Hand-over after the visit to a baler builder

They build scrap and waste balers and want a fixed hydraulic loading arm with a grapple beside each press: 30 a year. At present a loader drives back and forth between pile and press. One person will work the arm by hand levers, standing next to it. The yards have a welder, spanners and a grease gun, and nobody who can trace an electronic fault.

What it has to do:
- Carry 200 kg in the grapple at 3 m from the pedestal's centre, pick up from the floor, and clear a press rim 2 m high.
- Open at least 750 mm at the tips. Loads are branches, bales and loose scrap, often gripped off-centre by one corner.
- Turn through at least 240°, and make a half turn within 12 seconds.
- Never point over the side where the oil and the stop cable arrive, because a helper stands there.
- Hold its load if a hose bursts or the pump stops.
- Let both the operator and the helper stop it.

What it meets:
- A concrete footing 900 mm square, which the foot must stay on, with 16 M20 anchors on a 710 mm square, five to a side, corners included.
- Their power unit: 160 bar, 20 L/min, 7.5 kW, with one pressure and one return hose. Fitters have swapped and blocked such hoses before. That must not be possible here.
- The unit's 24 V stop circuit, on a four-pin M12 A-coded connector.

The arm stands outdoors in rain, dust and grit, and works the whole day. The yard's forklift takes 1,200 kg, and the arm should go onto its anchors in one lift.

**Design reasoning**

**What the load asks of the arm**

The load is 200 kg, and the reach has to be 3 m. I put the boom's pivot on the slew axis, 1,155 mm up, with a 2,040 mm boom and a 1,160 mm stick. The stick cylinder stops the stick about 40° short of straight. The middle of the grip then reaches 3.42 m, and the fixed tines' tips 3.69 m.

At full reach the load makes 200 × 9.81 × 3.42 = 6.7 kN m about the boom pivot. I allow 400 kg for the arm itself, centred 2 m out, which adds 7.8 kN m. The boom must therefore hold 14.5 kN m. The harder case is a load that is stuck in the pile, because then the cylinders push until their valves open. I size the structure for that.

**One jaw fixed, one moving**

A grab hanging from a rotator would align itself with any load. It needs two more oil lines and a fifth lever, it swings, and it can't be pushed into a pile. I weld one jaw to the stick and close the other against it. The price is that the grapple's angle follows the stick.

A 63 mm cylinder drives the jaw through two side links and a push link, which give 88° of jaw travel from a 260 mm stroke. Open, the tips stand about 890 mm apart. Port reliefs at 120 bar limit the push to 3,117 mm² × 12 MPa = 37 kN, and the tips to 8.9 kN.

The customer grips by one corner, so one outer tine must take all of that. About 150 mm back from its tip a tine is 29 mm deep and 19 mm thick, and the force has a lever of 81 mm. That gives 8,900 × 81 / (19 × 29² / 6), about 270 MPa. S355 would have little left for shocks and wear, so the tines are 450 HB wear steel.

The same force twists the cross plate with about 8.9 kN × 0.57 m = 5.1 kN m. A 12.7 mm plate 120 mm wide would see over 800 MPa in shear. Hollow sections of 76 × 51 × 7.9 mm between the tines bring that to about 120 MPa. The two jaws' tines stand in different lanes and pass with at least 28 mm between them.

**Boom and stick**

The lift cylinder has an 80 mm bore and pushes 5,027 mm² × 16 MPa = 80 kN. Its shortest lever is 320 mm, at the top of its stroke, which gives 25.7 kN m against the 14.5 needed. Its longest lever gives 36 kN m.

The stick cylinder lies on the boom's back and lifts by pulling. An 80/45 cylinder pulls 3,436 mm² × 16 MPa = 55 kN. On its shortest lever of 201 mm that makes 11 kN m. Load, stick and jaws need about 5.

The boom is a welded box of 7.9 mm sides and 9.5 mm flanges 180 mm wide. Even if the knee had to carry the lift cylinder's whole 36 kN m, its section modulus of about 560 cm³ would hold the bending stress to 64 MPa. I keep it low because the boom is full of welds and is loaded all day.

**Turning 270° and no further**

A cylinder on a crank can't turn 240°. A rack on a pinion of 100 mm radius could, with 0.42 m of travel, but the turret would still need a large bearing. A bought slewing ring is bearing and gear in one. I use one with outside teeth: 102 teeth of module 6, driven by a pinion of 17.

A 400 cm³ orbital motor gives 540 N m at 100 bar, so the turret gets 540 × 6 = 3.2 kN m. With the load at full reach I estimate 4,200 kg m², which this brings to speed in under half a second. The relief block passes 7.5 L/min: 7.5 / 0.4 / 6 = 3.1 turns a minute, or 18° a second after leakage.

A key on the motor's shaft would be pressed to about 350 MPa at the relief setting, and harder in braking, as friction then adds to the oil's torque. That torque reverses all day. I take a splined shaft, whose 14 teeth share the 640 N m at about 45 MPa, or 90 if only half of them bear.

With only the closed valve to brake it, the turret would coast on after a slew hose burst, or after a stop button was pressed with the slew lever held. A block with a counterbalance valve for each line therefore sits between the hoses and the relief block; between relief block and motor it would cut off the reliefs. The slew spool vents to tank in the middle. When the pressure fails the valves shut, and the reliefs brake with 640 × 6 = 3.8 kN m. From 18° a second, or 0.31 rad/s, the turret then turns on by 4,200 × 0.31² / (2 × 3,800) = 0.053 rad, about 3°.

The pinion shaft runs in two taper roller bearings in its own housing. The housing's spigot is 0.8 mm off centre and has 16 bolt positions, and one step changes the backlash by about 0.2 mm. Seven M10 socket screws hold it. The fitter tightens them with the pinion off, when a key can reach them.

The pinion's mesh lies within the operator's reach. A guard folded from 4.8 mm plate is bolted over it, and a sill welded to the drive's bracket closes it from below. The turning hoses pass 25 mm or more above the guard.

The end stops sit inside the ring, out of reach of hands: a post on the pedestal, and a dog with two polyurethane buffers under the turret. They leave 270° and keep the boom off the quarter where the helper stands.

**Oil across a turning joint**

With the valve on the pedestal, six cylinder lines would have to cross the slew. With the valve on the turret only four do: pressure, return and the slew motor's two. I take the second, with a bought four-line swivel through the ring's bore. No hose is twisted by slewing. The operator has to walk round with the levers.

Six hoses leave the valve through three twin clamps, loop up behind the turret and join steel pipes on the boom's back. Counterbalance cartridges sit in the cylinder barrels, on the lift's cap side and on both sides of stick and jaw. The oil that carries a load is then shut in, whichever hose bursts.

Pressure comes in through a quick coupler and the return through a screwed union. The two can't be swapped, and the union has no valve that could shut the return. The hoses from there to the valve have like ends and still can be; pressure and return need different threads. The two stop buttons are wired in series. One is beside the levers, and its cable runs through the swivel's slip ring. The other is on the pedestal's helper side.

**Thirty a year, from plate**

At this number I cut plate, fold or roll it and weld it. Patterns and dies would serve few pieces. The pedestal is a twelve-sided cone of two halves, each folded five times from 9.5 mm plate. Ring seats and pin bores are machined after welding, so weld distortion doesn't reach them.

Pivots are 42CrMo4 pins, 45 mm at the boom's two ends and 35 mm elsewhere. Those of the links turn in greased phosphor bronze bushes behind dust seals. Shim packs take up the forks' welding tolerance, and one cross bolt locates each pivot pin.

The order of assembly is: pedestal with slew drive and ring, turret, pinion and backlash, guard, valve, lift cylinder, boom, stick, the other cylinders, jaw, then hoses. Covered hand holes in the cone and the turret reach the swivel's fittings. Valve, motor, cylinders and hoses come off with spanners and hexagon keys. The yards list no keys, so a set must go with each arm. There are no electronics to trace.

**Check against the brief**

- 200 kg at 3 m: met by calculation, at 3.42 m. A load test is due.
- Pick-up from the floor: met. A floor point 3 m out is 3.21 m from the boom pivot.
- 2 m rim: met. With boom and stick fully raised, the jaw pivot stands at 3.3 m and the moving jaw reaches 0.81 m from it, so it stays above 2.5 m.
- Opening of 750 mm: met, about 890.
- 240° of turn: met, 270. Half turn in 12 s: about 10 by calculation.
- Helper's side: kept clear by the stops. I estimate that a buffer takes 420 J at full speed, which is to be tested.
- Holding after a burst hose or a stopped pump: provided for in all three cylinders, to be tested.
- Stops for both people: provided, but not yet met. The helper's button sits 0.47 m up, under the 0.6 m of ISO 13850, and needs a stand. The turret stops within about 3° once the pressure has failed, which is to be tested. Until then it turns on at 18° a second, so the buyer has to give the pump's run-down time. Hoses that can't be swapped, and a return that can't be shut at the arm: met for the unit's hoses, not yet for those inside.
- Footing and anchors: met in size, with an 800 mm base plate. A stuck load pulls about 36 / 0.71 / 5 = 10 kN on each anchor of one side, and I estimate 15 kN on a corner anchor when the arm works along the diagonal. Whether the footing tips or the anchors pull out isn't shown; I need its depth and their strength from the buyer. The slew drive overhangs the footing by about 70 mm, well above the ground.
- 160 bar, 20 L/min and the 24 V connector: met. Cylinders take 180 bar, hoses 210, and the valve 40 L/min.
- 1,200 kg: estimated at 900, perhaps a tenth more. To be weighed. For the one lift it still needs lifting eyes, placed to balance it.
- Rain, grit and all-day work: greased, painted and sealed at the links, but not met while hoses rub on steel and the cylinders' eyes lack dust seals. Wear is to be tested.

Weak spots, which the list below takes up:
- The hoses to the lift cylinder brush the boom's edge, and those to the jaw cylinder slide on the nose. They wear a guard wrap and need looking at.
- The seams under the moving jaw's ears see an estimated 105 MPa in a bite at the tips. They are welded through and their toes ground, but only a fatigue test will settle them.
- The ring's other teeth stay open and pass the guard's edges at 4 mm, so hands must keep off them while the arm turns.
- With the boom fully lowered, the holding valve under the lift cylinder passes less than 20 mm above the guard, so no hand may rest on the guard while the arm turns.

To do next; the model that follows doesn't have these hose clamps and covers yet, and all three points hold up its release, as do the open ones above:

1. Clamp the rubbing hoses clear of the steel, because a worn one can spray the operator. Their path over the whole travel has to be worked out.
2. Pass the fatigue test on the ears' seams, as a torn one drops the load. The whole bite must act on one outer tine, which loads one ear harder. If they crack, the ears need thicker plate.
3. Cover the ring's teeth all round. Shield the gap above the guard, which the hose bracket also passes at 25 mm, or open it to the 100 mm that ISO 13854 gives a hand.

design.py (build123d, millimetres) builds the pieces and their assembly, and ends with product, the parts list, where each made piece names the folder of its shop programs. Part 1 of 5:

FILE: design.py
"""Hydraulic pedestal arm with a tined grapple: slew, boom, stick and jaw, worked by four hand levers."""

import math
from collections import namedtuple

from build123d import *


# ---------------------------------------------------------------- stock plate
T5, T6, T8, T10, T13, T16, T19, T25, T38 = 4.76, 6.35, 7.94, 9.53, 12.7, 15.88, 19.05, 25.4, 38.1
PLAY = 0.5  # side play at each end of a pivot
SHIM = 2  # a pack at each side of a link in its fork, made up on assembly to leave that play
LEAD_IN = 1  # chamfer at the mouth of a bore
WELD_GAP = 0.2  # round a boss in its hole
M4, M8, M10, M12, M16 = 4, 8, 10, 12, 16
M8_CLEAR, M10_CLEAR, M12_CLEAR, M16_CLEAR = 9, 11, 13.5, 17.5
DRILL_POINT = 0.3  # height of a 118 degree point, in diameters

# ---------------------------------------------------------------- axes and pose
SLEW_ANGLE = 14
FOOT_PIN = (0, 1155)
BOOM_LENGTH, BOOM_ANGLE = 2040, 8.3
STICK_LENGTH, STICK_ANGLE = 1160, -36
CRANK, JAW_ANGLE = 185, -14.5
SIDE_LINK, PUSH_LINK = 345, 295
LIFT_BASE_PIN = (228, 770)  # on the turret
LIFT_ROD_PIN, STICK_BASE_PIN = (1345, 35), (1105, 545)  # on the boom
TAIL_PIN, TOOL_BASE_PIN, LINK_PIN = (-290, 245), (238, 338), (915, 28)  # on the stick

# ---------------------------------------------------------------- pedestal
BASE_SIDE, ANCHOR_SQUARE, ANCHOR_HOLE, ANCHORS_A_SIDE = 800, 710, 22, 5
BASE_HOLE = 250  # drain and hand hole
FACETS, CONE_FOOT, CONE_HEAD, CONE_TOP = 12, 614, 430, 559  # across flats; height of the top
CONE_BEND, CONE_SEAM = 22, 0.05
HOSE_WINDOW, HOSE_WINDOW_AT, HOSE_WINDOW_FACETS = (90, 40), 470, (1, 3)  # up the facet; the far half's facets for the supply and the motor
HAND_HOLE, HAND_HOLE_CORNER, HAND_HOLE_AT, HAND_HOLE_BEND = (120, 220), 30, 270, 3  # up the bend; which bend of the far half
COVER, COVER_SCREWS, COVER_BEND = (172, 260), (146, 170), 8  # on the cone the bend comes on top of each width
GUSSET_FOOT, GUSSET_HEIGHT, GUSSET_SNIPE = 140, 320, 15
FLANGE_OD, FLANGE_BORE, FLANGE_SEAT = 500, 200, 34
FLANGE_NOTCH = (130, 28)  # for the swivel's tongue: reach from the axis, width
GROMMET_LINING, GROMMET_LIP = 3, 6
BRACKET_GAP, BRACKET_REACH, BRACKET_FOOT, BRACKET_DEPTH, BRACKET_LIP, BRACKET_NOSE = 150, 485, 420, 110, 12, 50
COUPLER_AT, COUPLER_PLATE = (-70, 355), (76, 175)
COUPLER_HEIGHTS, COUPLER_THREAD, SOCKET_HEIGHT, SOCKET_THREAD = (55, 105), 18, 150, 16

# ---------------------------------------------------------------- slewing ring and drive
MODULE, RING_TEETH, PINION_TEETH, BACKLASH, HOB_TIP = 6, 102, 17, 0.4, 1.8
RING_BORE, RING_HEIGHT, RING_STEP, RING_GAP = 380, 65, 10, 2
BALL_CIRCLE, BALL, BALLS = 490, 25, 48
RING_BOLTS, INNER_CIRCLE, OUTER_CIRCLE, RING_COUNTERBORE = 20, 420, 555, (26, 17)
RING_TAP, RING_DRILL = 20, 24  # depths in the flange
RING_GREASE_RADIUS, RING_GREASE_ANGLES = 255, (27, 153)
PILOT_PLAY = 0.2  # the pilots only centre the rings, which their bolts hold
HOLD_DOWN, FLANGE_HOLD, DISC_HOLD = 6.6, 296, 170  # four holes each, for the screws that hold flange and disc while they are faced
CENTRES = MODULE * (RING_TEETH + PINION_TEETH) / 2
RING_Z = CONE_TOP + FLANGE_SEAT
GEAR_Z = RING_Z + RING_STEP
DISC_Z = GEAR_Z + RING_HEIGHT
# Heights in the drive count from the motor's flange.
HOUSING_OD, HOUSING_BODY, HOUSING_LENGTH, HOUSING_SPIGOT, HOUSING_CIRCLE = 138, 141, 170, 92, 114
ECCENTRIC, HOUSING_STEPS = 0.8, 16  # the spigot and its tapped holes stand off the shaft: a step round sets the backlash by 0.2
SPOT_FACE = (142, 1)  # under the bracket: diameter, depth
HOUSING_SHOULDER, SHOULDER_BORE = (94, 134), 68
HOUSING_TAP, MOTOR_TAP = 20, 25
BEARING_BORE, BEARING_OD, BEARING_T, BEARING_B, BEARING_C = 40, 80, 19.75, 18, 16  # ISO 355, 30208
CUP_SEAT = 79.97  # N7
SEAL_BORE, SEAL_WIDTH = 60, 8  # DIN 3760
MOTOR_SPIGOT, MOTOR_SPIGOT_DEPTH, MOTOR_BOLTS, MOTOR_FLANGE = 82.55, 8, 106.4, 14  # SAE A, two bolts
MOTOR_SHAFT, MOTOR_SHAFT_END, MOTOR_BODY, MOTOR_LENGTH, MOTOR_PAD = 31.75, 62, 84, 222, 46
SPLINE_TEETH, SPLINE_MODULE, SPLINE_START, SPLINE_MOUTH = 14, 25.4 / 12, 23, 33  # 12/24 pitch, 30 degrees; where the bore's teeth start, and the bore before them
SPLINE_BORE = SPLINE_MODULE * (SPLINE_TEETH - 1)
RELIEF_BLOCK, RELIEF_Z, RELIEF_PORTS, RELIEF_SCREWS = (42, 66, 80), -62, 40, (46, 60)
BRAKE_BLOCK = (45, 100, 80)  # on the relief block, and held by the same screws
MOTOR_Z = CONE_TOP + SPOT_FACE[1] - HOUSING_BODY
SHAFT_FOOT, SHAFT_END, COUPLING_OD, COUPLING_DEPTH, COUPLING_RELIEF = 10, 247, 58, 55, (40, 10)
SHAFT_COLLAR = HOUSING_SHOULDER[0] - BEARING_T
SHAFT_TAP, BEARING_SEAT, PINION_SEAT = 26, 40.02, 39.97  # m5 and g6
PINION_KEY = (70, 12, 8, 5, 3.3)  # DIN 6885: length, width, height, depth in shaft, in hub
KEY_Z = 207
SPACER_BORE, SPACER_OD = 40.2, 49
SPACER_LENGTH = HOUSING_SHOULDER[1] - HOUSING_SHOULDER[0] + 2 * (BEARING_T - BEARING_B)
HUB_Z, PINION_FACE, PINION_TOP = HOUSING_SHOULDER[1] + BEARING_T, 68, 249
END_PLATE_D = 60
GUARD, GUARD_BEND, GUARD_FOOT, GUARD_EDGES = (435, 122), 5, 37, (316, 296)  # over the mesh: reach from the slew axis, and height; radii at which its sides and its top end
GUARD_SCREWS, SILL_AT, SILL_HEIGHT = (455, 90), 298, 23  # the sill stands under the ring's teeth, between its nuts and the housing's bolts

# ---------------------------------------------------------------- slew stop, inside the ring where no hand reaches it
SLEW_TRAVEL, POST_BEARING = 270, 100  # the boom never points over the post's quarter of the pedestal, and the valve stops 40 degrees short of the drive
STOP_BAR, STOP_RADIUS, POST_WEDGE = (63.5, 57.15), 138, 13  # width and height; its middle from the axis; the post's faces, from its middle
DOG_WEDGE = (360 - SLEW_TRAVEL) / 2 - POST_WEDGE
BUFFER, BUFFER_RADIUS, BUFFER_SCREWS, BUFFER_COUNTERBORE = (70, 42, 40), 140, 36, (14, 22)  # length, height, thickness
DOG_TAP, DOG_DRILL = 15, 19  # depths

# ---------------------------------------------------------------- swivel on the slew axis; depths count from the turret disc's underside
SWIVEL_HEAD, SWIVEL_FLANGE, SWIVEL_SCREWS = (110, 52), (120, 12), 96  # diameter and height; side and thickness; side
SWIVEL_CORE, SWIVEL_COLLAR, SWIVEL_BODY, SWIVEL_DEPTHS = 55, 70, 100, (70, 240)
SWIVEL_CIRCLE, SWIVEL_FIRST, SWIVEL_WAYS = 80, 18, 32  # the head's ports and the angle of the first; the circle of the core's oil ways
SWIVEL_PORTS, SWIVEL_PAD = ((195, 155), (135, 125), (135, 185), (195, 215)), 52  # bearing and depth: motor, pressure, return, motor
SWIVEL_TONGUE, SLIP_RING, SLIP_RING_LEAD, LEAD_GLAND = (118, 25, 24), (80, 50), 60, (14, 12)
HEAD_LEAD = (-10, 0)  # between the banjos on the swivel's head

# ---------------------------------------------------------------- pivots
Pivot = namedtuple("Pivot", "d seat boss flange flange_t bush spiral collar spigot head")
MAIN = Pivot(d=45, seat=57, boss=82, flange=70, flange_t=8, bush=54, spiral=38, collar=76, spigot=60, head=56)  # bushes
SMALL = Pivot(d=35, seat=45, boss=63, flange=58, flange_t=7, bush=42, spiral=26, collar=57, spigot=47, head=46)
PIN_PLAY, COLLAR_LENGTH, PIN_HEAD, PIN_PROUD, PIN_LEAD = 0.1, 28, 5, 4, (4, 1.2)
BUSH_PRESS, BUSH_CLOSE = 0.09, 0.06  # a bush over its seat; what its bore loses when it is pressed in
COLLAR_SPIGOT, TAIL_BOSS = 15, 20  # lengths
PIN_RELIEF = (2, 0.5)  # under the head: width, depth
HEAD_ROOM = 3  # the cross bolt alone locates a pin, so that it goes into a fork that has welded up 2 wide
DUST_SEAL = (10, 4)  # more than the pin, width
CROSS_HOLE, CROSS_AT = 10.5, 10  # from the lock collar's outer face
CROSS_FLAT = (2, 21)  # under the bolt's head and its nut: depth, length
GREASE_DRILL, GREASE_HOLE, GREASE_PAST, NIPPLE_TAP = 9, 4, 3, 9  # the long hole ends that far past its outlet
EYE_GREASE_AT, NIPPLE_WELL = 63, (20, 11)  # a cylinder pin's outlet, from its end; a pivot pin's nipple is sunk in its head
GROOVE_AT, GROOVE_WIDTH, GROOVE_DEPTH = 18, 8, 1.5  # a bush's ring groove, from its face
SPIRAL_WIDTH, SPIRAL_DEPTH = 4.15, 1  # a stock blade wide
TAB_ARM, TAB_SPIGOT, TAB_RADII = 48, 25, (24, 14)
EYE_OD, EYE_SEAT, EYE_BUSH, EYE_NECK = 64, 39, 30, 62
KNUCKLE_GAP = 65
SHIM_ROOM = PLAY + SHIM
SHIM_SIZES = {MAIN: (45.5, 76), SMALL: (35.5, 60)}
FOOT_BOSS, SMALL_BOSS = 188, 136

# ---------------------------------------------------------------- turret
DISC_OD, DISC_SEAT, DISC_HOLE = 596, 20, 112
ACCESS_HOLE, ACCESS_ANGLES = 25, (50, 130)  # as the turret turns, a key reaches each screw of the inner ring through them
PLUG_HEAD, PLUG_STEM, PLUG_RIB, PLUG_BORE = (30, 4), (23, 16), (26.5, 2), 15  # diameter and height
BOX_LENGTH, BOX_WIDTH, BOX_HEIGHT, BOX_INSET = 340, 260, 292, 20
LID = (350, 310)
RIB_X, RIB_FOOT, RIB_NOSE, TOP_RIB_HEIGHT = 85, 85, 10, 95
EAR_FOOT, EAR_HEEL, EAR_RADIUS = 280, 20, 72
LIFT_EAR_RADIUS, LIFT_EAR_TOP = 60, 852
LIFT_EAR_TOE, LIFT_EAR_NOTCH = 240, 28  # the foot and its weld end short of the ring's bolts
WALL_WINDOW, WALL_WINDOW_Z = (120, 60), 48
DECK_Z = DISC_Z + DISC_SEAT
LID_Z = DECK_Z + BOX_HEIGHT
EAR_INSIDE = FOOT_BOSS / 2 + MAIN.flange_t + SHIM_ROOM

# ---------------------------------------------------------------- valve and stop button
VALVE_PLATE_Y, VALVE_PLATE_X, VALVE_PLATE_Z, VALVE_PLATE_STEP = 200, (-140, 150), (785, 955, 1052), -50
STAND_X, STAND_HEIGHT = 50, 140
VALVE_AT, VALVE_BODY, SPOOL_PITCH = (57, 870), (176, 160, 65), 42
PORT_ROWS, VALVE_SCREWS = (50, 10, -55), (152, 136)  # A, B, and P with T
LEVER_PIVOT, LEVER_STUB, LEVER_SWING, LEVER_HOUSING = 100, 34, 12, (30, 40)
HANDLE_D, HANDLE_PITCH, HANDLE_THREAD, HANDLE_NUT = 12.7, 1.27, 16, (19.05, 8)  # 1/2-20 UNF; the jam nut across flats, and its height
HANDLE_FOOT, HANDLE_LENGTH, HANDLE_BEND = 60, 272, 40
OUTER_LEAN, INNER_LEAN, HANDLE_TURNS = 21, 12, (0, 0, 60, 0)
CRANKED_LEANS, CRANKED_LENGTHS = (8, -20), (150, 130)  # the slew's handle turns back, to part its knob from the next
KNOB_D, KNOB_NECK, KNOB_HEIGHT, KNOB_DOME = 36, 19, 42, 14
BUTTON_AT, BUTTON_BOX, BUTTON_BASE, BUTTON_HEIGHT, BUTTON_WALL, BUTTON_SCREWS = (-97, 1012), 68, 27, 53, 2.5, (40, 54)
BUTTON_GLAND, FIXED_GLANDS = (20, 24), (-14, 14)  # diameter and length; the fixed station's two, in and out
FIXED_BUTTON_FACET, FIXED_BUTTON_AT = 2, 450  # the far half's facet over which the boom never stands; up the facet
HOSE_CLAMP, HOSE_PITCH, HOSE_COVER = (67, 30, 37), 36, 3  # DIN 3015-3, group 3: length, width, height
HOSE_CLAMPS_AT, HOSE_CLAMP_PITCH, HOSE_CLAMP_RISE = (-212, 830), 72, 10  # the middle one of three; the hoses leave them rising
HOSE_BRACKET_X, HOSE_BRACKET_HEIGHT, HOSE_BRACKET_BEND = (-122, -236), 216, 20

# ---------------------------------------------------------------- boom, from the foot pin toward the stick pin
BOOM_WIDTH, BOOM_FLANGE, BOOM_BOX_END = 160, 180, 140
FOOT_RADIUS, NOSE_RADIUS, CHEEK_RADIUS = 56, 61, 75
KNEE_TOP, KNEE_TOP_RADIUS, KNEE_BOTTOM, KNEE_BOTTOM_RADIUS = (610, 612), 510, (675, 335), 410
BACKING, BACKING_START, BACKING_END = 20, 110, 30
BAFFLE_STATIONS, BAFFLE_NOTCH, BAFFLE_SHORT = (480, 150, 590), (9, 28), 3
VENT = 8
DOUBLER_LENGTH, DOUBLER_NOTCH, DOUBLER_MARGIN = 335, 85, 8
KNEE_STRAP, KNEE_STRAP_AT = (195, 100, 60), ((700, 415), -8)  # height, width at the ends and at the waist
BOOM_STRAP, BOOM_STRAP_AT = (150, 110, 62), ((1385, 217), -19)
CHEEK_LENGTH, CHEEK_NOTCH = 325, 65
NOSE_LIP, NOSE_LIP_ANGLE = 80, 10
LIFT_LUG_FOOT, LIFT_LUG_RADIUS, LIFT_LUG_WAIST, LUG_HEEL = 160, 58, (72, 22), 8
STICK_LUG_FOOT, STICK_LUG_RADIUS = (145, 75), 53
PAD_WIDTH, PAD_MARGIN = 150, 12
PIPE_OD, PIPE_WALL, PIPE_RISE, PIPE_PITCH, PIPE_BEND = 12.7, 1.5, 20, 31, 26
PIPE_STARTS, PIPE_STUB, PIPE_STUB_ANGLE = (265, 312), 75, 50  # the unions stand on two levels, which leaves room for a spanner
LIFT_PIPE_SPLAY = 9  # parts the two middle unions
LIFT_PIPE_RUN, LIFT_PIPE_SIDE, LIFT_PIPE_DROP, LIFT_PIPE_ANGLE = 210, 108, 80, -66
STICK_PIPE_TURN, STICK_PIPE_RUN, TOOL_PIPE_RUN = 25, 110, 930
CLAMP_STATIONS, CLAMP_LENGTH, CLAMP_GAP, CLAMP_CAP = ((350, 530), (330, 830)), 180, 1, 11
CLAMP_TAP, CLAMP_DRILL = 11, 15  # depths in the saddle

# ---------------------------------------------------------------- stick, from its pivot toward the jaw pin
STICK_WIDTH, BELLY_RADIUS, STICK_NOSE_RADIUS, TAIL_RADIUS = 120, 65, 45, 56
BELLY, STICK_HEAD, STICK_NAPE, STICK_CHIN, STICK_THROAT = (190, 33), (-200, 342), (-240, 315), (-205, 128), (-105, 95)
STICK_BOX_END, STICK_BOTTOM_START, STICK_BAFFLE_AT, STICK_BEND = 45, (-190, 128), 110, 20
STICK_STRAP, STICK_STRAP_AT = (205, 115, 56), ((275, 132), -8)
TOOL_LUG_FOOT, TOOL_LUG_RADIUS, TAIL_TAB_ANGLE = (140, 75), 45, 80
STICK_INSIDE = STICK_WIDTH - 2 * T10
TAIL_SEAM, TAIL_MARGIN = ((-144, 110), 31), 5  # a point on the tail doubler's lower edge, and its slope
TAIL_WIDTH = STICK_WIDTH + 2 * T5
LUG_GAP, TOOL_LUG_GAP, TAIL_GAP = TAIL_WIDTH - 2 * T16, STICK_WIDTH - 2 * T16, TAIL_WIDTH - 2 * TAIL_BOSS
STICK_BOSS = BOOM_WIDTH - 2 * (MAIN.flange_t + SHIM_ROOM)

# ---------------------------------------------------------------- grapple
Tine = namedtuple("Tine", "root tip radii lanes")
MOVING_PITCH, FIXED_LANES = 176, (135, 330)  # the fixed jaw's inner tines stand wide enough for welded ones to pass
FIXED_TINE = Tine(root=(-52, 50), tip=((328, -495), (331, -483)), radii=(378, 330), lanes=(-FIXED_LANES[1], -FIXED_LANES[0], *FIXED_LANES))
MOVING_TINE = Tine(root=(52, -38), tip=((-358, -428), (-358, -416)), radii=(362, 318), lanes=[MOVING_PITCH * (k - 1.5) for k in range(4)])
TINES = len(FIXED_TINE.lanes)
FIXED_PLATE, FIXED_PLATE_AT = (120, 700), ((1328, -135), 58)
MOVING_PLATE, MOVING_PLATE_AT = (110, 570), ((255, -115), 70)
JAW_TUBE, JAW_TUBE_AT = (76.2, 50.8, 7.94, 16), (-12, 12)  # width, height, wall, corner; its middle under the fixed and the moving plate
JAW_BOX_START, JAW_BOX_HEEL, JAW_BOX_FOOT, JAW_BOX_RECESS = 730, (998, -133), (-46, 48), 6
JAW_BOX_DRAIN = 40  # from each end of the floor
FIXED_GUSSET, FIXED_GUSSET_AT, MOVING_GUSSET = (225, 112), -18, (165, 135)
JAW_EAR_RADII, JAW_EAR_SADDLE, JAW_EAR_NECK, JAW_EAR_FOOT = (68, 58), (100, 38), (238, -52), 46
LINK_RADIUS, LINK_DEPTH, LINK_ARCH, LINK_RIB, LINK_RIB_END = 38, 58, 45, 12, 42
PUSH_BAR, PUSH_WEB = 52, (75, 40)  # bar's width; the web's distance from each pin
FORK_INSIDE = SMALL_BOSS / 2 + SMALL.flange_t + SHIM_ROOM
KNUCKLE_BOSS = (SMALL_BOSS - KNUCKLE_GAP) / 2

# ---------------------------------------------------------------- cylinders and fittings
Ram = namedtuple("Ram", "bore rod tube stroke closed piston gland head eyes")
LIFT = Ram(bore=80, rod=45, tube=95, stroke=540, closed=1080, piston=60, gland=185, head=30, eyes=(LUG_GAP - 2 * SHIM_ROOM, LUG_GAP - 2 * SHIM_ROOM))
STICK = Ram(bore=80, rod=45, tube=95, stroke=500, closed=885, piston=60, gland=125, head=82, eyes=(LUG_GAP - 2 * SHIM_ROOM, TAIL_GAP - 2 * SHIM_ROOM))
TOOL = Ram(bore=63, rod=35, tube=78, stroke=260, closed=648, piston=50, gland=115, head=76, eyes=(TOOL_LUG_GAP - 2 * SHIM_ROOM, KNUCKLE_GAP - 2 * PLAY))
CAP_FACE, REAR_PORT, FRONT_PORT, GLAND_FLANGE, GLAND_SPIGOT, GLAND_THREAD, HEAD_SWELL = 105, 85, 62, 8, 44, 30, 12
PORT_BLOCK, PORT_BLOCK_START, LINE_HEIGHT, LINE_STAYS, LINE_RISER = (48, 110, 84), 66, 90, {STICK: 250, TOOL: 140}, 104
STAY_BAND, STAY_CLAMP = (24, 2.5), (20, 24)  # round the stick's barrel: width, thickness; round its line: length, side
STANDPIPE_PLUG = (15, 7)  # across flats, height
LIFT_PORT_HEIGHT, LIFT_PORT_SIDE, ELBOW_AT, STANDPIPE_TOP = 60, 20, (750, 95), (150, 112)
PILOT_STUB, RESTRICTOR = (25, 68), (115, 30)  # length and height; length and side
PORT, PORT_PITCH, PORT_DEPTH, OIL_WAY = 16.66, 1.337, 14, 7  # G3/8
UNION_THREAD, UNION_MALE, UNION_SEAT, FITTING_HEX = 18, 10, 13, 22  # M18 x 1.5
HOSE_END_LENGTH, FERRULE, BANJO_EYE, BANJO_WIDTH, BANJO_TAIL, EXTENSION = 56, 20, 26, 22, 62, 38
CARTRIDGE, CARTRIDGE_THREAD, CARTRIDGE_SIDE, CAVITY, CAVITY_DEPTH = 20, 14, 16, 17, 44  # three ports, M20 x 1.5
CAVITY_PILOT, CAVITY_LINE, CAVITY_LOAD, PILOT_WAY = 17.5, 31, 49, 3  # depths at which the pilot, the hose's port and the chamber join it
SEAL_SQUEEZE, O_RING = 0.8, 3.1
HOSE, WRAPPED_HOSE, STOP_CABLE = 16, 20, 7
TIE_AT, TIE_BUNDLE, TIE = (-478, 160, 1137), 64, 5
GREASE_NIPPLE_D = 10  # thread, major diameter
GREASE_NIPPLE_DEEP = 5.5  # length of the thread
GREASE_NIPPLE_AF = 11  # hexagon, across flats
GREASE_NIPPLE_BODY = 3  # height of the hexagon
GREASE_NIPPLE_ANGLE = 0  # the head's lean from the thread's axis
GREASE_NIPPLE_Z = 3  # height at which the head's axis leaves the thread's
GREASE_NIPPLE_OUT = 0  # along the head's axis to its foot
GREASE_NIPPLE_HEAD = 6.5  # diameter of the head's bead, which the coupler grips

LOW = (Align.CENTER, Align.CENTER, Align.MIN)
HIGH = (Align.CENTER, Align.CENTER, Align.MAX)


# ================================================================ plane geometry
def polar(length, angle, start=(0, 0)):
    return (start[0] + length * math.cos(math.radians(angle)), start[1] + length * math.sin(math.radians(angle)))


def heading(a, b):
    return math.degrees(math.atan2(b[1] - a[1], b[0] - a[0]))


def carried(point, origin, angle):
    """A point given on a link, seen from outside that link."""
    return polar(point[1], angle + 90, polar(point[0], angle, origin))


def seen_from(point, origin, angle):
    return carried((point[0] - origin[0], point[1] - origin[1]), (0, 0), -angle)


def corner_angle(a, b, opposite):
    return math.degrees(math.acos((a * a + b * b - opposite * opposite) / (2 * a * b)))


def radius_of(node):
    return node[2] if len(node) > 2 else 0


def tangent(a, b):
    """Start, end and direction of the straight from node a to node b. A node is a corner (x, y) or an arc (x, y, radius), turning left if the radius is positive."""
    angle = heading(a, b) - math.degrees(math.asin((radius_of(b) - radius_of(a)) / math.dist(a[:2], b[:2])))
    return polar(radius_of(a), angle - 90, a), polar(radius_of(b), angle - 90, b), angle


def blend(before, corner, after, radius):
    """The arc node that rounds a corner."""
    come, go = tangent(before, corner)[2], tangent(corner, after)[2]
    turn = (go - come + 180) % 360 - 180
    radius = math.copysign(radius, turn)
    return (*polar(radius / math.cos(math.radians(turn / 2)), come + turn / 2 + 90, corner), radius)


def outline(*nodes):
    """A sketch drawn anticlockwise round its nodes."""
    straights = [tangent(a, b) for a, b in zip(nodes, nodes[1:] + nodes[:1])]
    with BuildSketch() as sketch:
        with BuildLine():
            for (start, end, angle), (onward, _, _) in zip(straights, straights[1:] + straights[:1]):
                Line(start, end)
                if math.dist(end, onward) > 1e-6:
                    TangentArc(end, onward, tangent=polar(1, angle))
        make_face()
    return sketch.sketch


def band(path, thickness):
    """The section of a strip with one bend, lying on the left of its path: start, arc node, end."""
    start, bend, end = path
    first, last = tangent(start, bend)[2], tangent(bend, end)[2]
    return outline(start, bend, end, polar(thickness, last + 90, end), (*bend[:2], thickness - bend[2]), polar(thickness, first + 90, start))


def nearest(sketch, *points):
    return [sketch.vertices().sort_by_distance((*p[:2], 0))[0] for p in points]


def half_section(*points):
    """Half the section of a round piece, as (radius, height)."""
    with BuildSketch(Plane.XZ) as sketch:
        with BuildLine():
            Polyline(*points, close=True)
        make_face()
    return sketch.sketch


def bent_path(points, radii):
    """The centre line of a pipe or rod through its corners."""
    points = [Vector(p) for p in points]
    with BuildLine() as path:
        here = points[0]
        for before, corner, after, radius in zip(points, points[1:], points[2:], radii):
            come, go = (corner - before).normalized(), (after - corner).normalized()
            cut = radius * math.tan(math.radians(come.get_angle(go) / 2))
            Line(here, corner - come * cut)
            here = corner + go * cut
            TangentArc(corner - come * cut, here, tangent=come)
        Line(here, points[-1])
    return path.wire()


def tapped_hole(d, pitch, thread_depth, drill_depth):
    """The room of a blind tapped hole, going down from z = 0."""
    core = round(d - pitch + 0.001, 1)
    with BuildPart() as hole:
        revolve(half_section((0, 0), (d / 2, 0), (d / 2, -thread_depth), (core / 2, -thread_depth), (core / 2, -drill_depth), (0, -drill_depth - DRILL_POINT * core)), Axis.Z)
    return hole.part


def gear_sketch(teeth, first_tooth=0):
    """Involute teeth of 20 degrees, each thinned by half the backlash, with the root that the hob's rounded tip leaves."""
    pressure, pitch = math.radians(20), MODULE * teeth / 2
    base, root, tip = pitch * math.cos(pressure), pitch - 1.25 * MODULE, pitch + MODULE
    sunk, pace = 1.25 * MODULE - HOB_TIP, 360 / teeth
    land = (math.pi * MODULE + BACKLASH) / 4 - sunk * math.tan(pressure) - HOB_TIP / math.cos(pressure)

    def involute(r):
        return math.tan(math.acos(base / r)) - math.acos(base / r)

    def on_flank(r):  # radius, and angle from the tooth's middle
        return r, math.degrees((math.pi * MODULE - BACKLASH) / (4 * pitch) + involute(pitch) - involute(r))

    def on_root(turn):
        aside = sunk * math.tan(turn)
        x, y = aside + HOB_TIP * math.sin(turn), pitch - sunk - HOB_TIP * math.cos(turn)
        return math.hypot(x, y), pace / 2 - math.degrees(math.atan2(x, y) - (aside - land) / pitch)

    flank = [on_root(math.radians(turn)) for turn in (0, 18, 34, 48, 58, 65)]
    foot = max(base, on_root(math.pi / 2 - pressure)[0])
    flank += [on_flank(foot + (tip - foot) * k / 5) for k in range(1, 6)]
    with BuildSketch() as sketch:
        with BuildLine():
            for k in range(teeth):
                mid = first_tooth + k * pace
                for side in (-1, 1):
                    Spline(*[polar(r, mid + side * angle) for r, angle in flank])
                ThreePointArc(polar(tip, mid - flank[-1][1]), polar(tip, mid), polar(tip, mid + flank[-1][1]))
                ThreePointArc(polar(root, mid + flank[0][1]), polar(root, mid + pace / 2), polar(root, mid + pace - flank[0][1]))
        make_face()
    return sketch.sketch


# ================================================================ sizes that follow
NOSE_PIN = polar(BOOM_LENGTH, BOOM_ANGLE, FOOT_PIN)
JAW_PIN = polar(STICK_LENGTH, STICK_ANGLE, NOSE_PIN)
PUSH_PIN = polar(CRANK, JAW_ANGLE, JAW_PIN)
LINK_AT = carried(LINK_PIN, NOSE_PIN, STICK_ANGLE)
LINK_ANGLE = heading(LINK_AT, PUSH_PIN) + corner_angle(SIDE_LINK, math.dist(LINK_AT, PUSH_PIN), PUSH_LINK)
KNUCKLE_PIN = polar(SIDE_LINK, LINK_ANGLE, LINK_AT)
RAM_PINS = {LIFT: (LIFT_BASE_PIN, carried(LIFT_ROD_PIN, FOOT_PIN, BOOM_ANGLE)),
            STICK: (carried(STICK_BASE_PIN, FOOT_PIN, BOOM_ANGLE), carried(TAIL_PIN, NOSE_PIN, STICK_ANGLE)),
            TOOL: (carried(TOOL_BASE_PIN, NOSE_PIN, STICK_ANGLE), KNUCKLE_PIN)}

ACCESS_HOLES = [polar(INNER_CIRCLE / 2, angle) for angle in ACCESS_ANGLES]

TAB_BOLT = (0, -TAB_ARM)
TAIL_TAB_BOLT = carried(TAB_BOLT, TAIL_PIN, TAIL_TAB_ANGLE)

CONE_LEAN = math.degrees(math.atan((CONE_FOOT - CONE_HEAD) / 2 / (CONE_TOP - T19)))
FACET_ANGLE = 360 / FACETS
CONE_FOLD = 2 * math.degrees(math.asin(math.sin(math.radians(FACET_ANGLE / 2)) * math.cos(math.radians(CONE_LEAN))))

# The edges of the boom's side plate; each straight is (start, end, direction).
FOOT, NOSE = (0, 0, FOOT_RADIUS), (BOOM_LENGTH, 0, NOSE_RADIUS)
BACK_ARC = blend(NOSE, KNEE_TOP, FOOT, KNEE_TOP_RADIUS)
BELLY_ARC = blend(FOOT, KNEE_BOTTOM, NOSE, KNEE_BOTTOM_RADIUS)
LOWER_BELLY, UPPER_BELLY = tangent(FOOT, BELLY_ARC), tangent(BELLY_ARC, NOSE)
LOWER_BACK, UPPER_BACK = tangent((0, 0, -FOOT_RADIUS), (*BACK_ARC[:2], -KNEE_TOP_RADIUS)), tangent((*BACK_ARC[:2], -KNEE_TOP_RADIUS), (BOOM_LENGTH, 0, -NOSE_RADIUS))
BELLY_END, BACK_END = polar(-BOOM_BOX_END, UPPER_BELLY[2], UPPER_BELLY[1]), polar(-BOOM_BOX_END, UPPER_BACK[2], UPPER_BACK[1])
BOOM_TOP_PATH = (LOWER_BACK[0], (*BACK_ARC[:2], -KNEE_TOP_RADIUS), BACK_END)
BOOM_BOTTOM_PATH = (BELLY_END, (*BELLY_ARC[:2], KNEE_BOTTOM_RADIUS), LOWER_BELLY[0])
WRAP_START, WRAP_ANGLE = LOWER_BACK[2] + 90, 180 - LOWER_BACK[2] + LOWER_BELLY[2]
BOOM_INSIDE = BOOM_WIDTH - 2 * T8

STICK_NOSE = (STICK_LENGTH, 0, STICK_NOSE_RADIUS)
STICK_BELLY, STICK_BACK = tangent(BELLY, STICK_NOSE), tangent(STICK_HEAD, (STICK_LENGTH, 0, -STICK_NOSE_RADIUS))
STICK_BELLY_END = polar(-STICK_BOX_END, STICK_BELLY[2], STICK_BELLY[1])
STICK_TOP_LENGTH = math.dist(*STICK_BACK[:2]) - STICK_BOX_END
STICK_BOTTOM_PATH = (STICK_BOTTOM_START, blend(STICK_BOTTOM_START, BELLY, STICK_BELLY_END, STICK_BEND + T8), STICK_BELLY_END)


def on_edge(edge, along, out=0):
    return carried((along, out), edge[0], edge[2])


def off_edge(point, edge):
    """How far a point lies to the left of a straight."""
    return seen_from(point, edge[0], edge[2])[1]


def meeting(edge, other):
    """Where a straight, drawn on, meets another."""
    return on_edge(edge, -off_edge(edge[0], other) / math.sin(math.radians(edge[2] - other[2])))


def beside(edge, out):
    """The straight that lies this far to the left of another."""
    return polar(out, edge[2] + 90, edge[0]), polar(out, edge[2] + 90, edge[1]), edge[2]


def web_height(foot, angle, roof, under=0):
    """The height of a cross plate that stands at foot, leaning by angle, up to `under` below the straight roof."""
    return (-off_edge(foot, roof) - under) / math.cos(math.radians(angle - roof[2]))


BAFFLE_FEET = [(on_edge(edge, s), edge[2], roof) for s, edge, roof in zip(BAFFLE_STATIONS, (LOWER_BELLY, UPPER_BELLY, UPPER_BELLY), (LOWER_BACK, UPPER_BACK, UPPER_BACK))]
BOOM_END_FOOT = polar(-T8, UPPER_BELLY[2], BELLY_END)
LIFT_LUG_HEIGHT = -off_edge(LIFT_ROD_PIN, UPPER_BELLY) - T10 - T8
STICK_LUG_HEIGHT = off_edge(STICK_BASE_PIN, UPPER_BACK) - T10 - T8
TOOL_LUG_HEIGHT = off_edge(TOOL_BASE_PIN, STICK_BACK)
STICK_WEB_FEET = [(carried((T8 + 4, T8), STICK_BOTTOM_START, heading(STICK_BOTTOM_START, BELLY)), heading(STICK_BOTTOM_START, BELLY)),
                  (on_edge(STICK_BELLY, STICK_BAFFLE_AT, T8), STICK_BELLY[2]),
                  (carried((-T8, T8), STICK_BELLY_END, STICK_BELLY[2]), STICK_BELLY[2])]
JAW_BOX = (JAW_BOX_HEEL, carried((JAW_BOX_FOOT[0], 0), *FIXED_PLATE_AT), carried((JAW_BOX_FOOT[1], 0), *FIXED_PLATE_AT),
           polar(-JAW_BOX_RECESS, STICK_BELLY[2], STICK_BELLY[1]), on_edge(STICK_BELLY, JAW_BOX_START))
JAW_BACK_EDGE, JAW_FLOOR_EDGE, JAW_FRONT_EDGE = tangent(JAW_BOX[4], JAW_BOX[0]), tangent(*JAW_BOX[:2]), tangent(*JAW_BOX[2:4])
JAW_FLOOR_ARC = blend(JAW_BOX[4], JAW_BOX[0], JAW_BOX[1], STICK_BEND + T8 + JAW_BOX_RECESS)
# Floor and front are the box's flanges: each runs from the stick's bottom to the fixed jaw's plate, and its ends are mitred to lie on them.
JAW_FOOT_EDGE, STICK_BOTTOM_END = tangent(*JAW_BOX[1:3]), tangent(STICK_BELLY_END, polar(T8, STICK_BELLY[2] + 90, STICK_BELLY_END))
JAW_FLOOR_SEATS = [[meeting(beside(edge, JAW_BOX_RECESS + depth), seat) for depth in (0, T8)] for edge, seat in ((JAW_BACK_EDGE, STICK_BELLY), (JAW_FLOOR_EDGE, JAW_FOOT_EDGE))]  # outer and inner corner
JAW_FLOOR_PATH = (JAW_FLOOR_SEATS[0][0], (*JAW_FLOOR_ARC[:2], STICK_BEND + T8), polar(T8, JAW_FLOOR_EDGE[2] - 90, JAW_FLOOR_SEATS[1][1]))  # as cut and bent
JAW_FRONT = tangent(meeting(beside(JAW_FRONT_EDGE, JAW_BOX_RECESS), JAW_FOOT_EDGE), STICK_BOTTOM_END[1])
JAW_FRONT_SEATS = [[seen_from(meeting(beside(JAW_FRONT, depth), seat), JAW_FRONT[0], JAW_FRONT[2]) for depth in (0, T8)] for seat in (JAW_FOOT_EDGE, STICK_BOTTOM_END)]
LINK_CURVE = (SIDE_LINK ** 2 / 4 + LINK_ARCH ** 2) / (2 * LINK_ARCH)
VALVE_SPOOLS = [SPOOL_PITCH * (k - 1.5) for k in range(4)]
VALVE_PORTS = [(x, z) for z in PORT_ROWS[:2] for x in VALVE_SPOOLS] + [(x, PORT_ROWS[2]) for x in VALVE_SPOOLS[1:3]]


def corners(width, height, about=(0, 0)):
    return [(about[0] + i * width / 2, about[1] + j * height / 2) for i in (-1, 1) for j in (-1, 1)]


def circle_of(diameter, count, first=0):
    return [polar(diameter / 2, first + 360 * k / count) for k in range(count)]


BUTTON_HOLES = corners(*BUTTON_SCREWS)[1:3]
FLANGE_HOLD_HOLES, DISC_HOLD_HOLES = circle_of(FLANGE_HOLD, 4, 45), circle_of(DISC_HOLD, 4)
SWIVEL_HOLES, COVER_HOLES = corners(SWIVEL_SCREWS, SWIVEL_SCREWS), corners(*COVER_SCREWS)
HOUSING_HOLES = [(x, y + ECCENTRIC) for x, y in circle_of(HOUSING_CIRCLE, HOUSING_STEPS)]
HOUSING_BOLTS = HOUSING_HOLES[2::2]  # every second hole but the one under the ring's teeth
GUARD_HOLES = [(-GUARD_SCREWS[0], side * GUARD_SCREWS[1] / 2) for side in (-1, 1)]


# ================================================================ pedestal
def make_base_plate():
    pitch = ANCHOR_SQUARE / (ANCHORS_A_SIDE - 1)
    with BuildPart() as plate:
        with BuildSketch():
            RectangleRounded(BASE_SIDE, BASE_SIDE, 5)
            Circle(BASE_HOLE / 2, mode=Mode.SUBTRACT)
            with PolarLocations(ANCHOR_SQUARE / 2, 4):
                with Locations(*[(0, k * pitch - ANCHOR_SQUARE / 2) for k in range(ANCHORS_A_SIDE - 1)]):
                    Circle(ANCHOR_HOLE / 2, mode=Mode.SUBTRACT)
        extrude(amount=T19)
    return plate.part


def cone_facet():
    """The facet that faces +x, taken through the axes of its bends: plane, half widths below and above, slant height, and what an end facet has more."""
    lean, half = math.radians(CONE_LEAN), math.tan(math.radians(FACET_ANGLE / 2))
    out = CONE_BEND + T10
    low = T19 - CONE_BEND * math.sin(lean)
    high = CONE_TOP - out * math.sin(lean) / math.cos(math.radians(CONE_FOLD / 2))
    foot, head = (CONE_FOOT / 2 - (z - T19) * math.tan(lean) - out / math.cos(lean) for z in (low, high))
    plane = Plane(origin=(foot, 0, low), x_dir=(0, 1, 0), z_dir=(math.cos(lean), 0, math.sin(lean)))
    return plane, foot * half, head * half, (high - low) / math.cos(lean), CONE_BEND * math.tan(math.radians(CONE_FOLD / 2)) - CONE_SEAM / 2


def hand_hole_bend():
    """The axis of the far half's bend that the hand hole crosses: z runs up it from the hole's middle, and x points outward."""
    plane, foot, head, slant, _ = cone_facet()
    low, high = plane.from_local_coords((foot, 0, 0)), plane.from_local_coords((head, slant, 0))
    return Rot(0, 0, HAND_HOLE_BEND * FACET_ANGLE) * Plane(origin=low, x_dir=plane.z_dir, z_dir=high - low).location * Pos(0, 0, HAND_HOLE_AT) * Rot(0, 0, CONE_FOLD / 2)


def beside_bend(side, out, x=0, y=0):
    """A place on the facet to one side of a bend, facing outward."""
    return Rot(0, 0, math.copysign(CONE_FOLD / 2, side)) * Plane.YZ.offset(out).location * Pos(x, y)


CONE_COVER_HOLES = [beside_bend(x, CONE_BEND + T10, x, y) for x, y in COVER_HOLES]
CONE_BUTTON = Rot(0, 0, FIXED_BUTTON_FACET * FACET_ANGLE) * cone_facet()[0].offset(CONE_BEND + T10).location * Pos(0, FIXED_BUTTON_AT)
CONE_BUTTON_HOLES = [CONE_BUTTON * Pos(x, y) for x, y in BUTTON_HOLES]


def cone_half(far):
    plane, foot, head, slant, more = cone_facet()
    count = FACETS // 2
    low, high = plane.from_local_coords((foot, 0, 0)), plane.from_local_coords((head, slant, 0))
    with BuildSketch(Plane(origin=low, x_dir=high - low, z_dir=(high - low).cross(plane.z_dir))) as bend_section:
        with Locations((0, CONE_BEND)):
            Rectangle((high - low).length, T10, align=(Align.MIN, Align.MIN))
    with BuildPart() as bend:
        revolve(bend_section.sketch, Axis(low, high - low), CONE_FOLD)
    with BuildPart() as half:
        for k in range(count):
            left, right = more * (k == 0), more * (k == count - 1)
            with BuildSketch(Plane(Rot(0, 0, k * FACET_ANGLE) * plane.offset(CONE_BEND).location)):
                add(outline((-foot - left, 0), (foot + right, 0), (head + right, slant), (-head - left, slant)))
                if far and k in HOSE_WINDOW_FACETS:
                    with Locations((0, HOSE_WINDOW_AT)):
                        SlotOverall(*HOSE_WINDOW, rotation=90, mode=Mode.SUBTRACT)
            extrude(amount=T10)
            if k < count - 1:
                add(bend.part, rotation=(0, 0, k * FACET_ANGLE))
        if far:
            for side in (-1, 1):
                with BuildSketch(Plane(hand_hole_bend() * beside_bend(side, CONE_BEND - 2))):
                    RectangleRounded(*HAND_HOLE, HAND_HOLE_CORNER)
                extrude(amount=T13, mode=Mode.SUBTRACT)
            with Locations(*[hand_hole_bend() * place for place in CONE_COVER_HOLES]):
                Cylinder(M8 / 2, 2 * T13, mode=Mode.SUBTRACT)
            with Locations(*CONE_BUTTON_HOLES):
                Cylinder(M4 / 2, 2 * T13, mode=Mode.SUBTRACT)
    return half.part


def make_near_cone_half():
    return cone_half(far=False)


def make_far_cone_half():
    return cone_half(far=True)


COVER_ENDS = [carried((CONE_BEND + T10, side * COVER[0] / 2), (0, 0), side * CONE_FOLD / 2) for side in (1, -1)]
COVER_PATH = (COVER_ENDS[0], blend(COVER_ENDS[0], ((CONE_BEND + T10) / math.cos(math.radians(CONE_FOLD / 2)), 0), COVER_ENDS[1], COVER_BEND), COVER_ENDS[1])


def make_cone_cover():
    with BuildPart() as cover:
        extrude(band(COVER_PATH, T5), COVER[1] / 2, both=True)
        with Locations(*CONE_COVER_HOLES):
            Cylinder(M8_CLEAR / 2, 2 * T6, mode=Mode.SUBTRACT)
    return cover.part


def cone_outside(z):
    return CONE_FOOT / 2 - (z - T19) * math.tan(math.radians(CONE_LEAN))


def make_cone_gusset():
    slope = math.tan(math.radians(CONE_LEAN))
    with BuildPart() as gusset:
        extrude(outline((-GUSSET_FOOT, 0), (-GUSSET_SNIPE, 0), (-GUSSET_SNIPE * slope, GUSSET_SNIPE), (-GUSSET_HEIGHT * slope, GUSSET_HEIGHT),
                        (-GUSSET_HEIGHT * slope - GUSSET_SNIPE, GUSSET_HEIGHT), (-GUSSET_FOOT, GUSSET_SNIPE)), T13)
    return gusset.part


def make_top_flange():
    pilot = (RING_BORE - PILOT_PLAY) / 2
    with BuildPart() as flange:
        revolve(half_section((FLANGE_BORE / 2, 0), (FLANGE_OD / 2, 0), (FLANGE_OD / 2, FLANGE_SEAT), (pilot, FLANGE_SEAT), (pilot, T38 - 1), (pilot - 1, T38), (FLANGE_BORE / 2, T38)), Axis.Z)
        with Locations(*[(x, y, FLANGE_SEAT) for x, y in circle_of(INNER_CIRCLE, RING_BOLTS)]):
            add(tapped_hole(M16, 2, RING_TAP, RING_DRILL), mode=Mode.SUBTRACT)
        with Locations(*FLANGE_HOLD_HOLES):
            Hole(HOLD_DOWN / 2)
        with BuildSketch():
            SlotOverall(*FLANGE_NOTCH, align=(Align.MIN, Align.CENTER))
        extrude(amount=T38, mode=Mode.SUBTRACT)
    return flange.part


def make_grommet(window, plate):
    """An oval grommet for a window in a plate that lies on z = 0."""
    with BuildPart() as grommet:
        with BuildSketch(Plane.XY.offset(-GROMMET_LINING)):
            SlotOverall(*[side + 2 * GROMMET_LIP for side in window])
            SlotOverall(*[side - 2 * GROMMET_LINING for side in window], mode=Mode.SUBTRACT)
        extrude(amount=plate + 2 * GROMMET_LINING)
        fillet(grommet.edges().filter_by(Plane.XY), GROMMET_LINING - 1)
        with BuildSketch():
            SlotOverall(*[side + 4 * GROMMET_LIP for side in window])
            SlotOverall(*window, mode=Mode.SUBTRACT)
        extrude(amount=plate, mode=Mode.SUBTRACT)
    return grommet.part


def make_bracket_top():
    with BuildPart() as top:
        with BuildSketch():
            Rectangle(BRACKET_REACH, BRACKET_GAP, align=(Align.MAX, Align.CENTER))
            Circle(FLANGE_OD / 2, mode=Mode.SUBTRACT)
            with Locations((-CENTRES, ECCENTRIC)):
                Circle(HOUSING_SPIGOT / 2, mode=Mode.SUBTRACT)
            with Locations(*[(x - CENTRES, y) for x, y in HOUSING_BOLTS]):
                Circle(M10_CLEAR / 2, mode=Mode.SUBTRACT)
            with Locations(*GUARD_HOLES):
                Circle(M8 / 2, mode=Mode.SUBTRACT)
        extrude(amount=T16)
        with Locations((-CENTRES, ECCENTRIC)):
            Cylinder(SPOT_FACE[0] / 2, SPOT_FACE[1], align=LOW, mode=Mode.SUBTRACT)
    return top.part


def bracket_seat():
    """Where the middle of a bracket side's thickness meets the cone's next facet."""
    slant = math.radians(FACET_ANGLE)
    return tangent(*[(((BRACKET_GAP + T10) / 2 * math.sin(slant) - cone_outside(CONE_TOP + z)) / math.cos(slant), z) for z in (-BRACKET_DEPTH, 0)])


def bracket_side_outline():
    rim, top, foot = -math.sqrt(FLANGE_OD ** 2 - BRACKET_GAP ** 2) / 2, (-BRACKET_REACH, T16), (-BRACKET_FOOT, -BRACKET_DEPTH)
    return outline(top, blend(top, (-BRACKET_REACH, -BRACKET_LIP), foot, BRACKET_NOSE), foot, *bracket_seat()[:2], (rim, 0), (rim, T16))


def make_bracket_side():  # the inner bevel lies on the cone, and the outer one takes the weld
    start, _, angle = bracket_seat()
    with BuildPart() as side:
        extrude(bracket_side_outline(), T10)
        for way in (1, -1):
            normal = (*polar(1, angle - 90), way * math.tan(math.radians(FACET_ANGLE)))
            split(bisect_by=Plane(origin=(*start, T10 / 2), z_dir=normal), keep=Keep.BOTTOM)
    return side.part


def make_coupler_plate():
    with BuildPart() as plate:
        with BuildSketch() as sketch:
            Rectangle(*COUPLER_PLATE, align=(Align.CENTER, Align.MIN))
            fillet(sketch.vertices().group_by(Axis.Y)[-1], 15)
            with Locations(*[(0, z) for z in COUPLER_HEIGHTS]):
                Circle(COUPLER_THREAD / 2 + 0.5, mode=Mode.SUBTRACT)
            with Locations((0, SOCKET_HEIGHT)):
                Circle(SOCKET_THREAD / 2, mode=Mode.SUBTRACT)
        extrude(amount=T10)
    return plate.part


# ================================================================ slewing ring (bought)
RACE_Z = (RING_STEP + RING_HEIGHT) / 2
RING_SEAL = 4


def make_inner_ring():
    r = BALL_CIRCLE / 2 - RING_GAP
    with BuildPart() as ring:
        revolve(half_section((RING_BORE / 2 + 1, 0), (r, 0), (r, RING_HEIGHT), (RING_BORE / 2, RING_HEIGHT), (RING_BORE / 2, 1)), Axis.Z)
        with Locations((0, 0, RACE_Z)):
            Torus(BALL_CIRCLE / 2, BALL / 2 + 0.05, mode=Mode.SUBTRACT)
        with Locations(*[(x, y, RING_HEIGHT) for x, y in circle_of(INNER_CIRCLE, RING_BOLTS)]):
            CounterBoreHole(M16_CLEAR / 2, RING_COUNTERBORE[0] / 2, RING_COUNTERBORE[1])
    return ring.part

def make_ring_gear():
    with BuildPart() as ring:
        with BuildSketch(Plane.XY.offset(RING_STEP)):
            add(gear_sketch(RING_TEETH, 180 - SLEW_ANGLE + 180 / RING_TEETH))
            Circle(BALL_CIRCLE / 2 + RING_GAP, mode=Mode.SUBTRACT)
            with Locations(*circle_of(OUTER_CIRCLE, RING_BOLTS)):
                Circle(M16_CLEAR / 2, mode=Mode.SUBTRACT)
        extrude(amount=RING_HEIGHT)
        with Locations((0, 0, RACE_Z)):
            Torus(BALL_CIRCLE / 2, BALL / 2 + 0.05, mode=Mode.SUBTRACT)
        with Locations(*[(*polar(RING_GREASE_RADIUS, a), RACE_Z) for a in RING_GREASE_ANGLES]):
            Cylinder(GREASE_HOLE / 2, RING_HEIGHT, align=LOW, mode=Mode.SUBTRACT)
    return ring.part


def make_ball_row():  # balls in their cage band
    with BuildPart() as row:
        revolve(half_section(*[corners(2, 14, (BALL_CIRCLE / 2, RACE_Z))[k] for k in (0, 2, 3, 1)]), Axis.Z)
        with Locations((0, 0, RACE_Z)):
            with PolarLocations(BALL_CIRCLE / 2, BALLS):
                Sphere(BALL / 2)
    return row.part


def make_ring_seal():
    inner, outer = BALL_CIRCLE / 2 - RING_GAP, BALL_CIRCLE / 2 + RING_GAP
    with BuildPart() as seal:
        revolve(half_section((inner, 0), (outer, RING_SEAL / 2), (outer, RING_SEAL * 0.75), (inner, RING_SEAL)), Axis.Z)
    return seal.part


# ================================================================ slew drive
def make_bearing_housing():  # packed with grease between the shaft seal and the motor's flange
    r, spigot, seat, (low, high) = HOUSING_OD / 2, (HOUSING_SPIGOT - PIN_PLAY) / 2, CUP_SEAT / 2, HOUSING_SHOULDER
    with BuildPart() as housing:
        revolve(half_section((0, 0), (r - 1, 0), (r, 1), (r, HOUSING_BODY - 1), (r - 1, HOUSING_BODY), (0, HOUSING_BODY)), Axis.Z)
        with Locations((0, ECCENTRIC, HOUSING_BODY)):
            Cylinder(spigot, HOUSING_LENGTH - HOUSING_BODY, align=LOW)
        chamfer(housing.edges().group_by(Axis.Z)[-1], LEAD_IN)
        revolve(half_section((0, 0), (MOTOR_SPIGOT / 2 + 1, 0), (MOTOR_SPIGOT / 2, 1), (MOTOR_SPIGOT / 2, MOTOR_SPIGOT_DEPTH), (seat + 0.5, MOTOR_SPIGOT_DEPTH), (seat, MOTOR_SPIGOT_DEPTH + 1),
                             (seat, low), (SHOULDER_BORE / 2, low), (SHOULDER_BORE / 2, high), (seat, high), (seat, HOUSING_LENGTH - 1), (seat + 1, HOUSING_LENGTH), (0, HOUSING_LENGTH)),
                Axis.Z, mode=Mode.SUBTRACT)
        with Locations(*[(x, y, HOUSING_BODY) for x, y in HOUSING_HOLES]):
            add(tapped_hole(M10, 1.5, HOUSING_TAP, HOUSING_TAP + 5), mode=Mode.SUBTRACT)
        with Locations(*circle_of(MOTOR_BOLTS, 2, 90)):
            add(tapped_hole(M12, 1.75, MOTOR_TAP, MOTOR_TAP + 5), rotation=(180, 0, 0), mode=Mode.SUBTRACT)
    return housing.part


def key_plane(diameter, key, z):
    """The floor of a keyway on the +x side of a shaft."""
    return Plane(origin=(diameter / 2 - key[3], 0, z), x_dir=(0, 0, 1), z_dir=(1, 0, 0))


def spline_sketch(tip):
    """The motor's spline up to a tip radius; shaft and bore share its flanks, which are drawn straight."""
    root, pitch = SPLINE_BORE / 2 - 0.5, SPLINE_MODULE * SPLINE_TEETH / 2

    def half_width(r):
        return math.pi * SPLINE_MODULE / 4 - (r - pitch) * math.tan(math.radians(30))

    return outline(*[carried((r, side * half_width(r)), (0, 0), 360 * k / SPLINE_TEETH) for k in range(SPLINE_TEETH) for r, side in ((root, -1), (tip, -1), (tip, 1), (root, 1))])


def make_pinion_shaft():
    r, bore, mouth, floor = BEARING_SEAT / 2, SPLINE_BORE / 2, SPLINE_MOUTH / 2, SHAFT_FOOT + COUPLING_DEPTH
    relief, step = floor - COUPLING_RELIEF[1], HUB_Z - 1
    with BuildPart() as shaft:
        revolve(half_section((mouth + 1, SHAFT_FOOT), (COUPLING_OD / 2 - 1, SHAFT_FOOT), (COUPLING_OD / 2, SHAFT_FOOT + 1), (COUPLING_OD / 2, SHAFT_COLLAR), (r, SHAFT_COLLAR), (r, step),
                             (PINION_SEAT / 2, step + 1), (PINION_SEAT / 2, SHAFT_END - 1), (PINION_SEAT / 2 - 1, SHAFT_END), (0, SHAFT_END), (0, floor), (COUPLING_RELIEF[0] / 2, floor),
                             (COUPLING_RELIEF[0] / 2, relief), (bore, relief), (bore, SPLINE_START), (mouth, SPLINE_START), (mouth, SHAFT_FOOT + 1)), Axis.Z)
        with Locations((0, 0, SHAFT_END)):
            add(tapped_hole(M12, 1.75, SHAFT_TAP, SHAFT_TAP + 5), mode=Mode.SUBTRACT)
        with BuildSketch(key_plane(BEARING_BORE, PINION_KEY, KEY_Z)):
            SlotOverall(*PINION_KEY[:2])
        extrude(amount=PINION_KEY[2], mode=Mode.SUBTRACT)
        with BuildSketch(Plane.XY.offset(SPLINE_START)):
            add(spline_sketch(MOTOR_SHAFT / 2 + 0.2))
        extrude(amount=relief - SPLINE_START, mode=Mode.SUBTRACT)
    return shaft.part


def make_bearing_spacer():  # ground to length on assembly, it sets the bearings
    with BuildPart() as spacer:
        Cylinder(SPACER_OD / 2, SPACER_LENGTH, align=LOW)
        Hole(SPACER_BORE / 2)
        chamfer(spacer.edges().filter_by(GeomType.CIRCLE), 0.5)
    return spacer.part


PINION_LENGTH = PINION_TOP - HUB_Z
PINION_HUB = PINION_LENGTH - PINION_FACE


def make_pinion():
    bore, hub = BEARING_BORE / 2, SEAL_BORE / 2
    with BuildPart() as pinion:
        with BuildSketch(Plane.XY.offset(PINION_HUB)):
            add(gear_sketch(PINION_TEETH))
        extrude(amount=PINION_FACE)
        revolve(half_section((0, 0), (hub - 2, 0), (hub, 5), (hub, PINION_HUB), (0, PINION_HUB)), Axis.Z)  # the seal's track, with its lead-in
        revolve(half_section((0, 0), (bore + 1, 0), (bore, 1), (bore, PINION_LENGTH - 1), (bore + 1, PINION_LENGTH), (0, PINION_LENGTH)), Axis.Z, mode=Mode.SUBTRACT)
        with BuildSketch():
            Rectangle(bore + PINION_KEY[4], PINION_KEY[1], align=(Align.MIN, Align.CENTER))
        extrude(amount=PINION_LENGTH, mode=Mode.SUBTRACT)
    return pinion.part


def make_end_plate():
    with BuildPart() as plate:
        with BuildSketch():
            Circle(END_PLATE_D / 2)
            Circle(M12_CLEAR / 2, mode=Mode.SUBTRACT)
        extrude(amount=T10)
    return plate.part


def hood(reach, width, height, bend):
    with BuildPart() as block:
        Box(reach, width, height, align=(Align.MAX, Align.CENTER, Align.MIN))
        fillet(block.edges().group_by(Axis.Z)[-1], bend)
    return block.part


def make_mesh_guard():  # folded from one plate, with its corners welded
    (reach, height), (side_edge, top_edge) = GUARD, GUARD_EDGES
    with BuildPart() as guard:
        add(hood(reach, BRACKET_GAP, height, GUARD_BEND + T5))
        add(hood(reach - T5, BRACKET_GAP - 2 * T5, height - T5, GUARD_BEND), mode=Mode.SUBTRACT)
        Cylinder(side_edge, height - T5, align=LOW, mode=Mode.SUBTRACT)
        Cylinder(top_edge, height, align=LOW, mode=Mode.SUBTRACT)
        with Locations((-reach, 0, 0)):
            Box(GUARD_FOOT, BRACKET_GAP, T5, align=(Align.MAX, Align.CENTER, Align.MIN))
        with Locations(*GUARD_HOLES):
            Cylinder(M8_CLEAR / 2, 2 * T6, mode=Mode.SUBTRACT)
    return guard.part


def make_mesh_sill():
    with BuildPart() as sill:
        Box(T5, BRACKET_GAP, SILL_HEIGHT, align=(Align.MAX, Align.CENTER, Align.MIN))
    return sill.part


def make_key(key):
    with BuildPart() as part:
        with BuildSketch():
            SlotOverall(*key[:2])
        extrude(amount=key[2])
        chamfer(part.edges().group_by(Axis.Z)[0] + part.edges().group_by(Axis.Z)[-1], 0.5)
    return part.part


CUP_ANGLE, ROLLER_LEAN, ROLLER_APEX, ROLLER_REACH, ROLLERS = 13.9, 12, -131, 144.4, 17


def make_bearing_cup():
    slope = math.tan(math.radians(CUP_ANGLE))
    with BuildPart() as cup:
        revolve(half_section((-ROLLER_APEX * slope, 0), (BEARING_OD / 2 - 1.5, 0), (BEARING_OD / 2, 1.5), (BEARING_OD / 2, BEARING_C), ((BEARING_C - ROLLER_APEX) * slope, BEARING_C)), Axis.Z)
    return cup.part
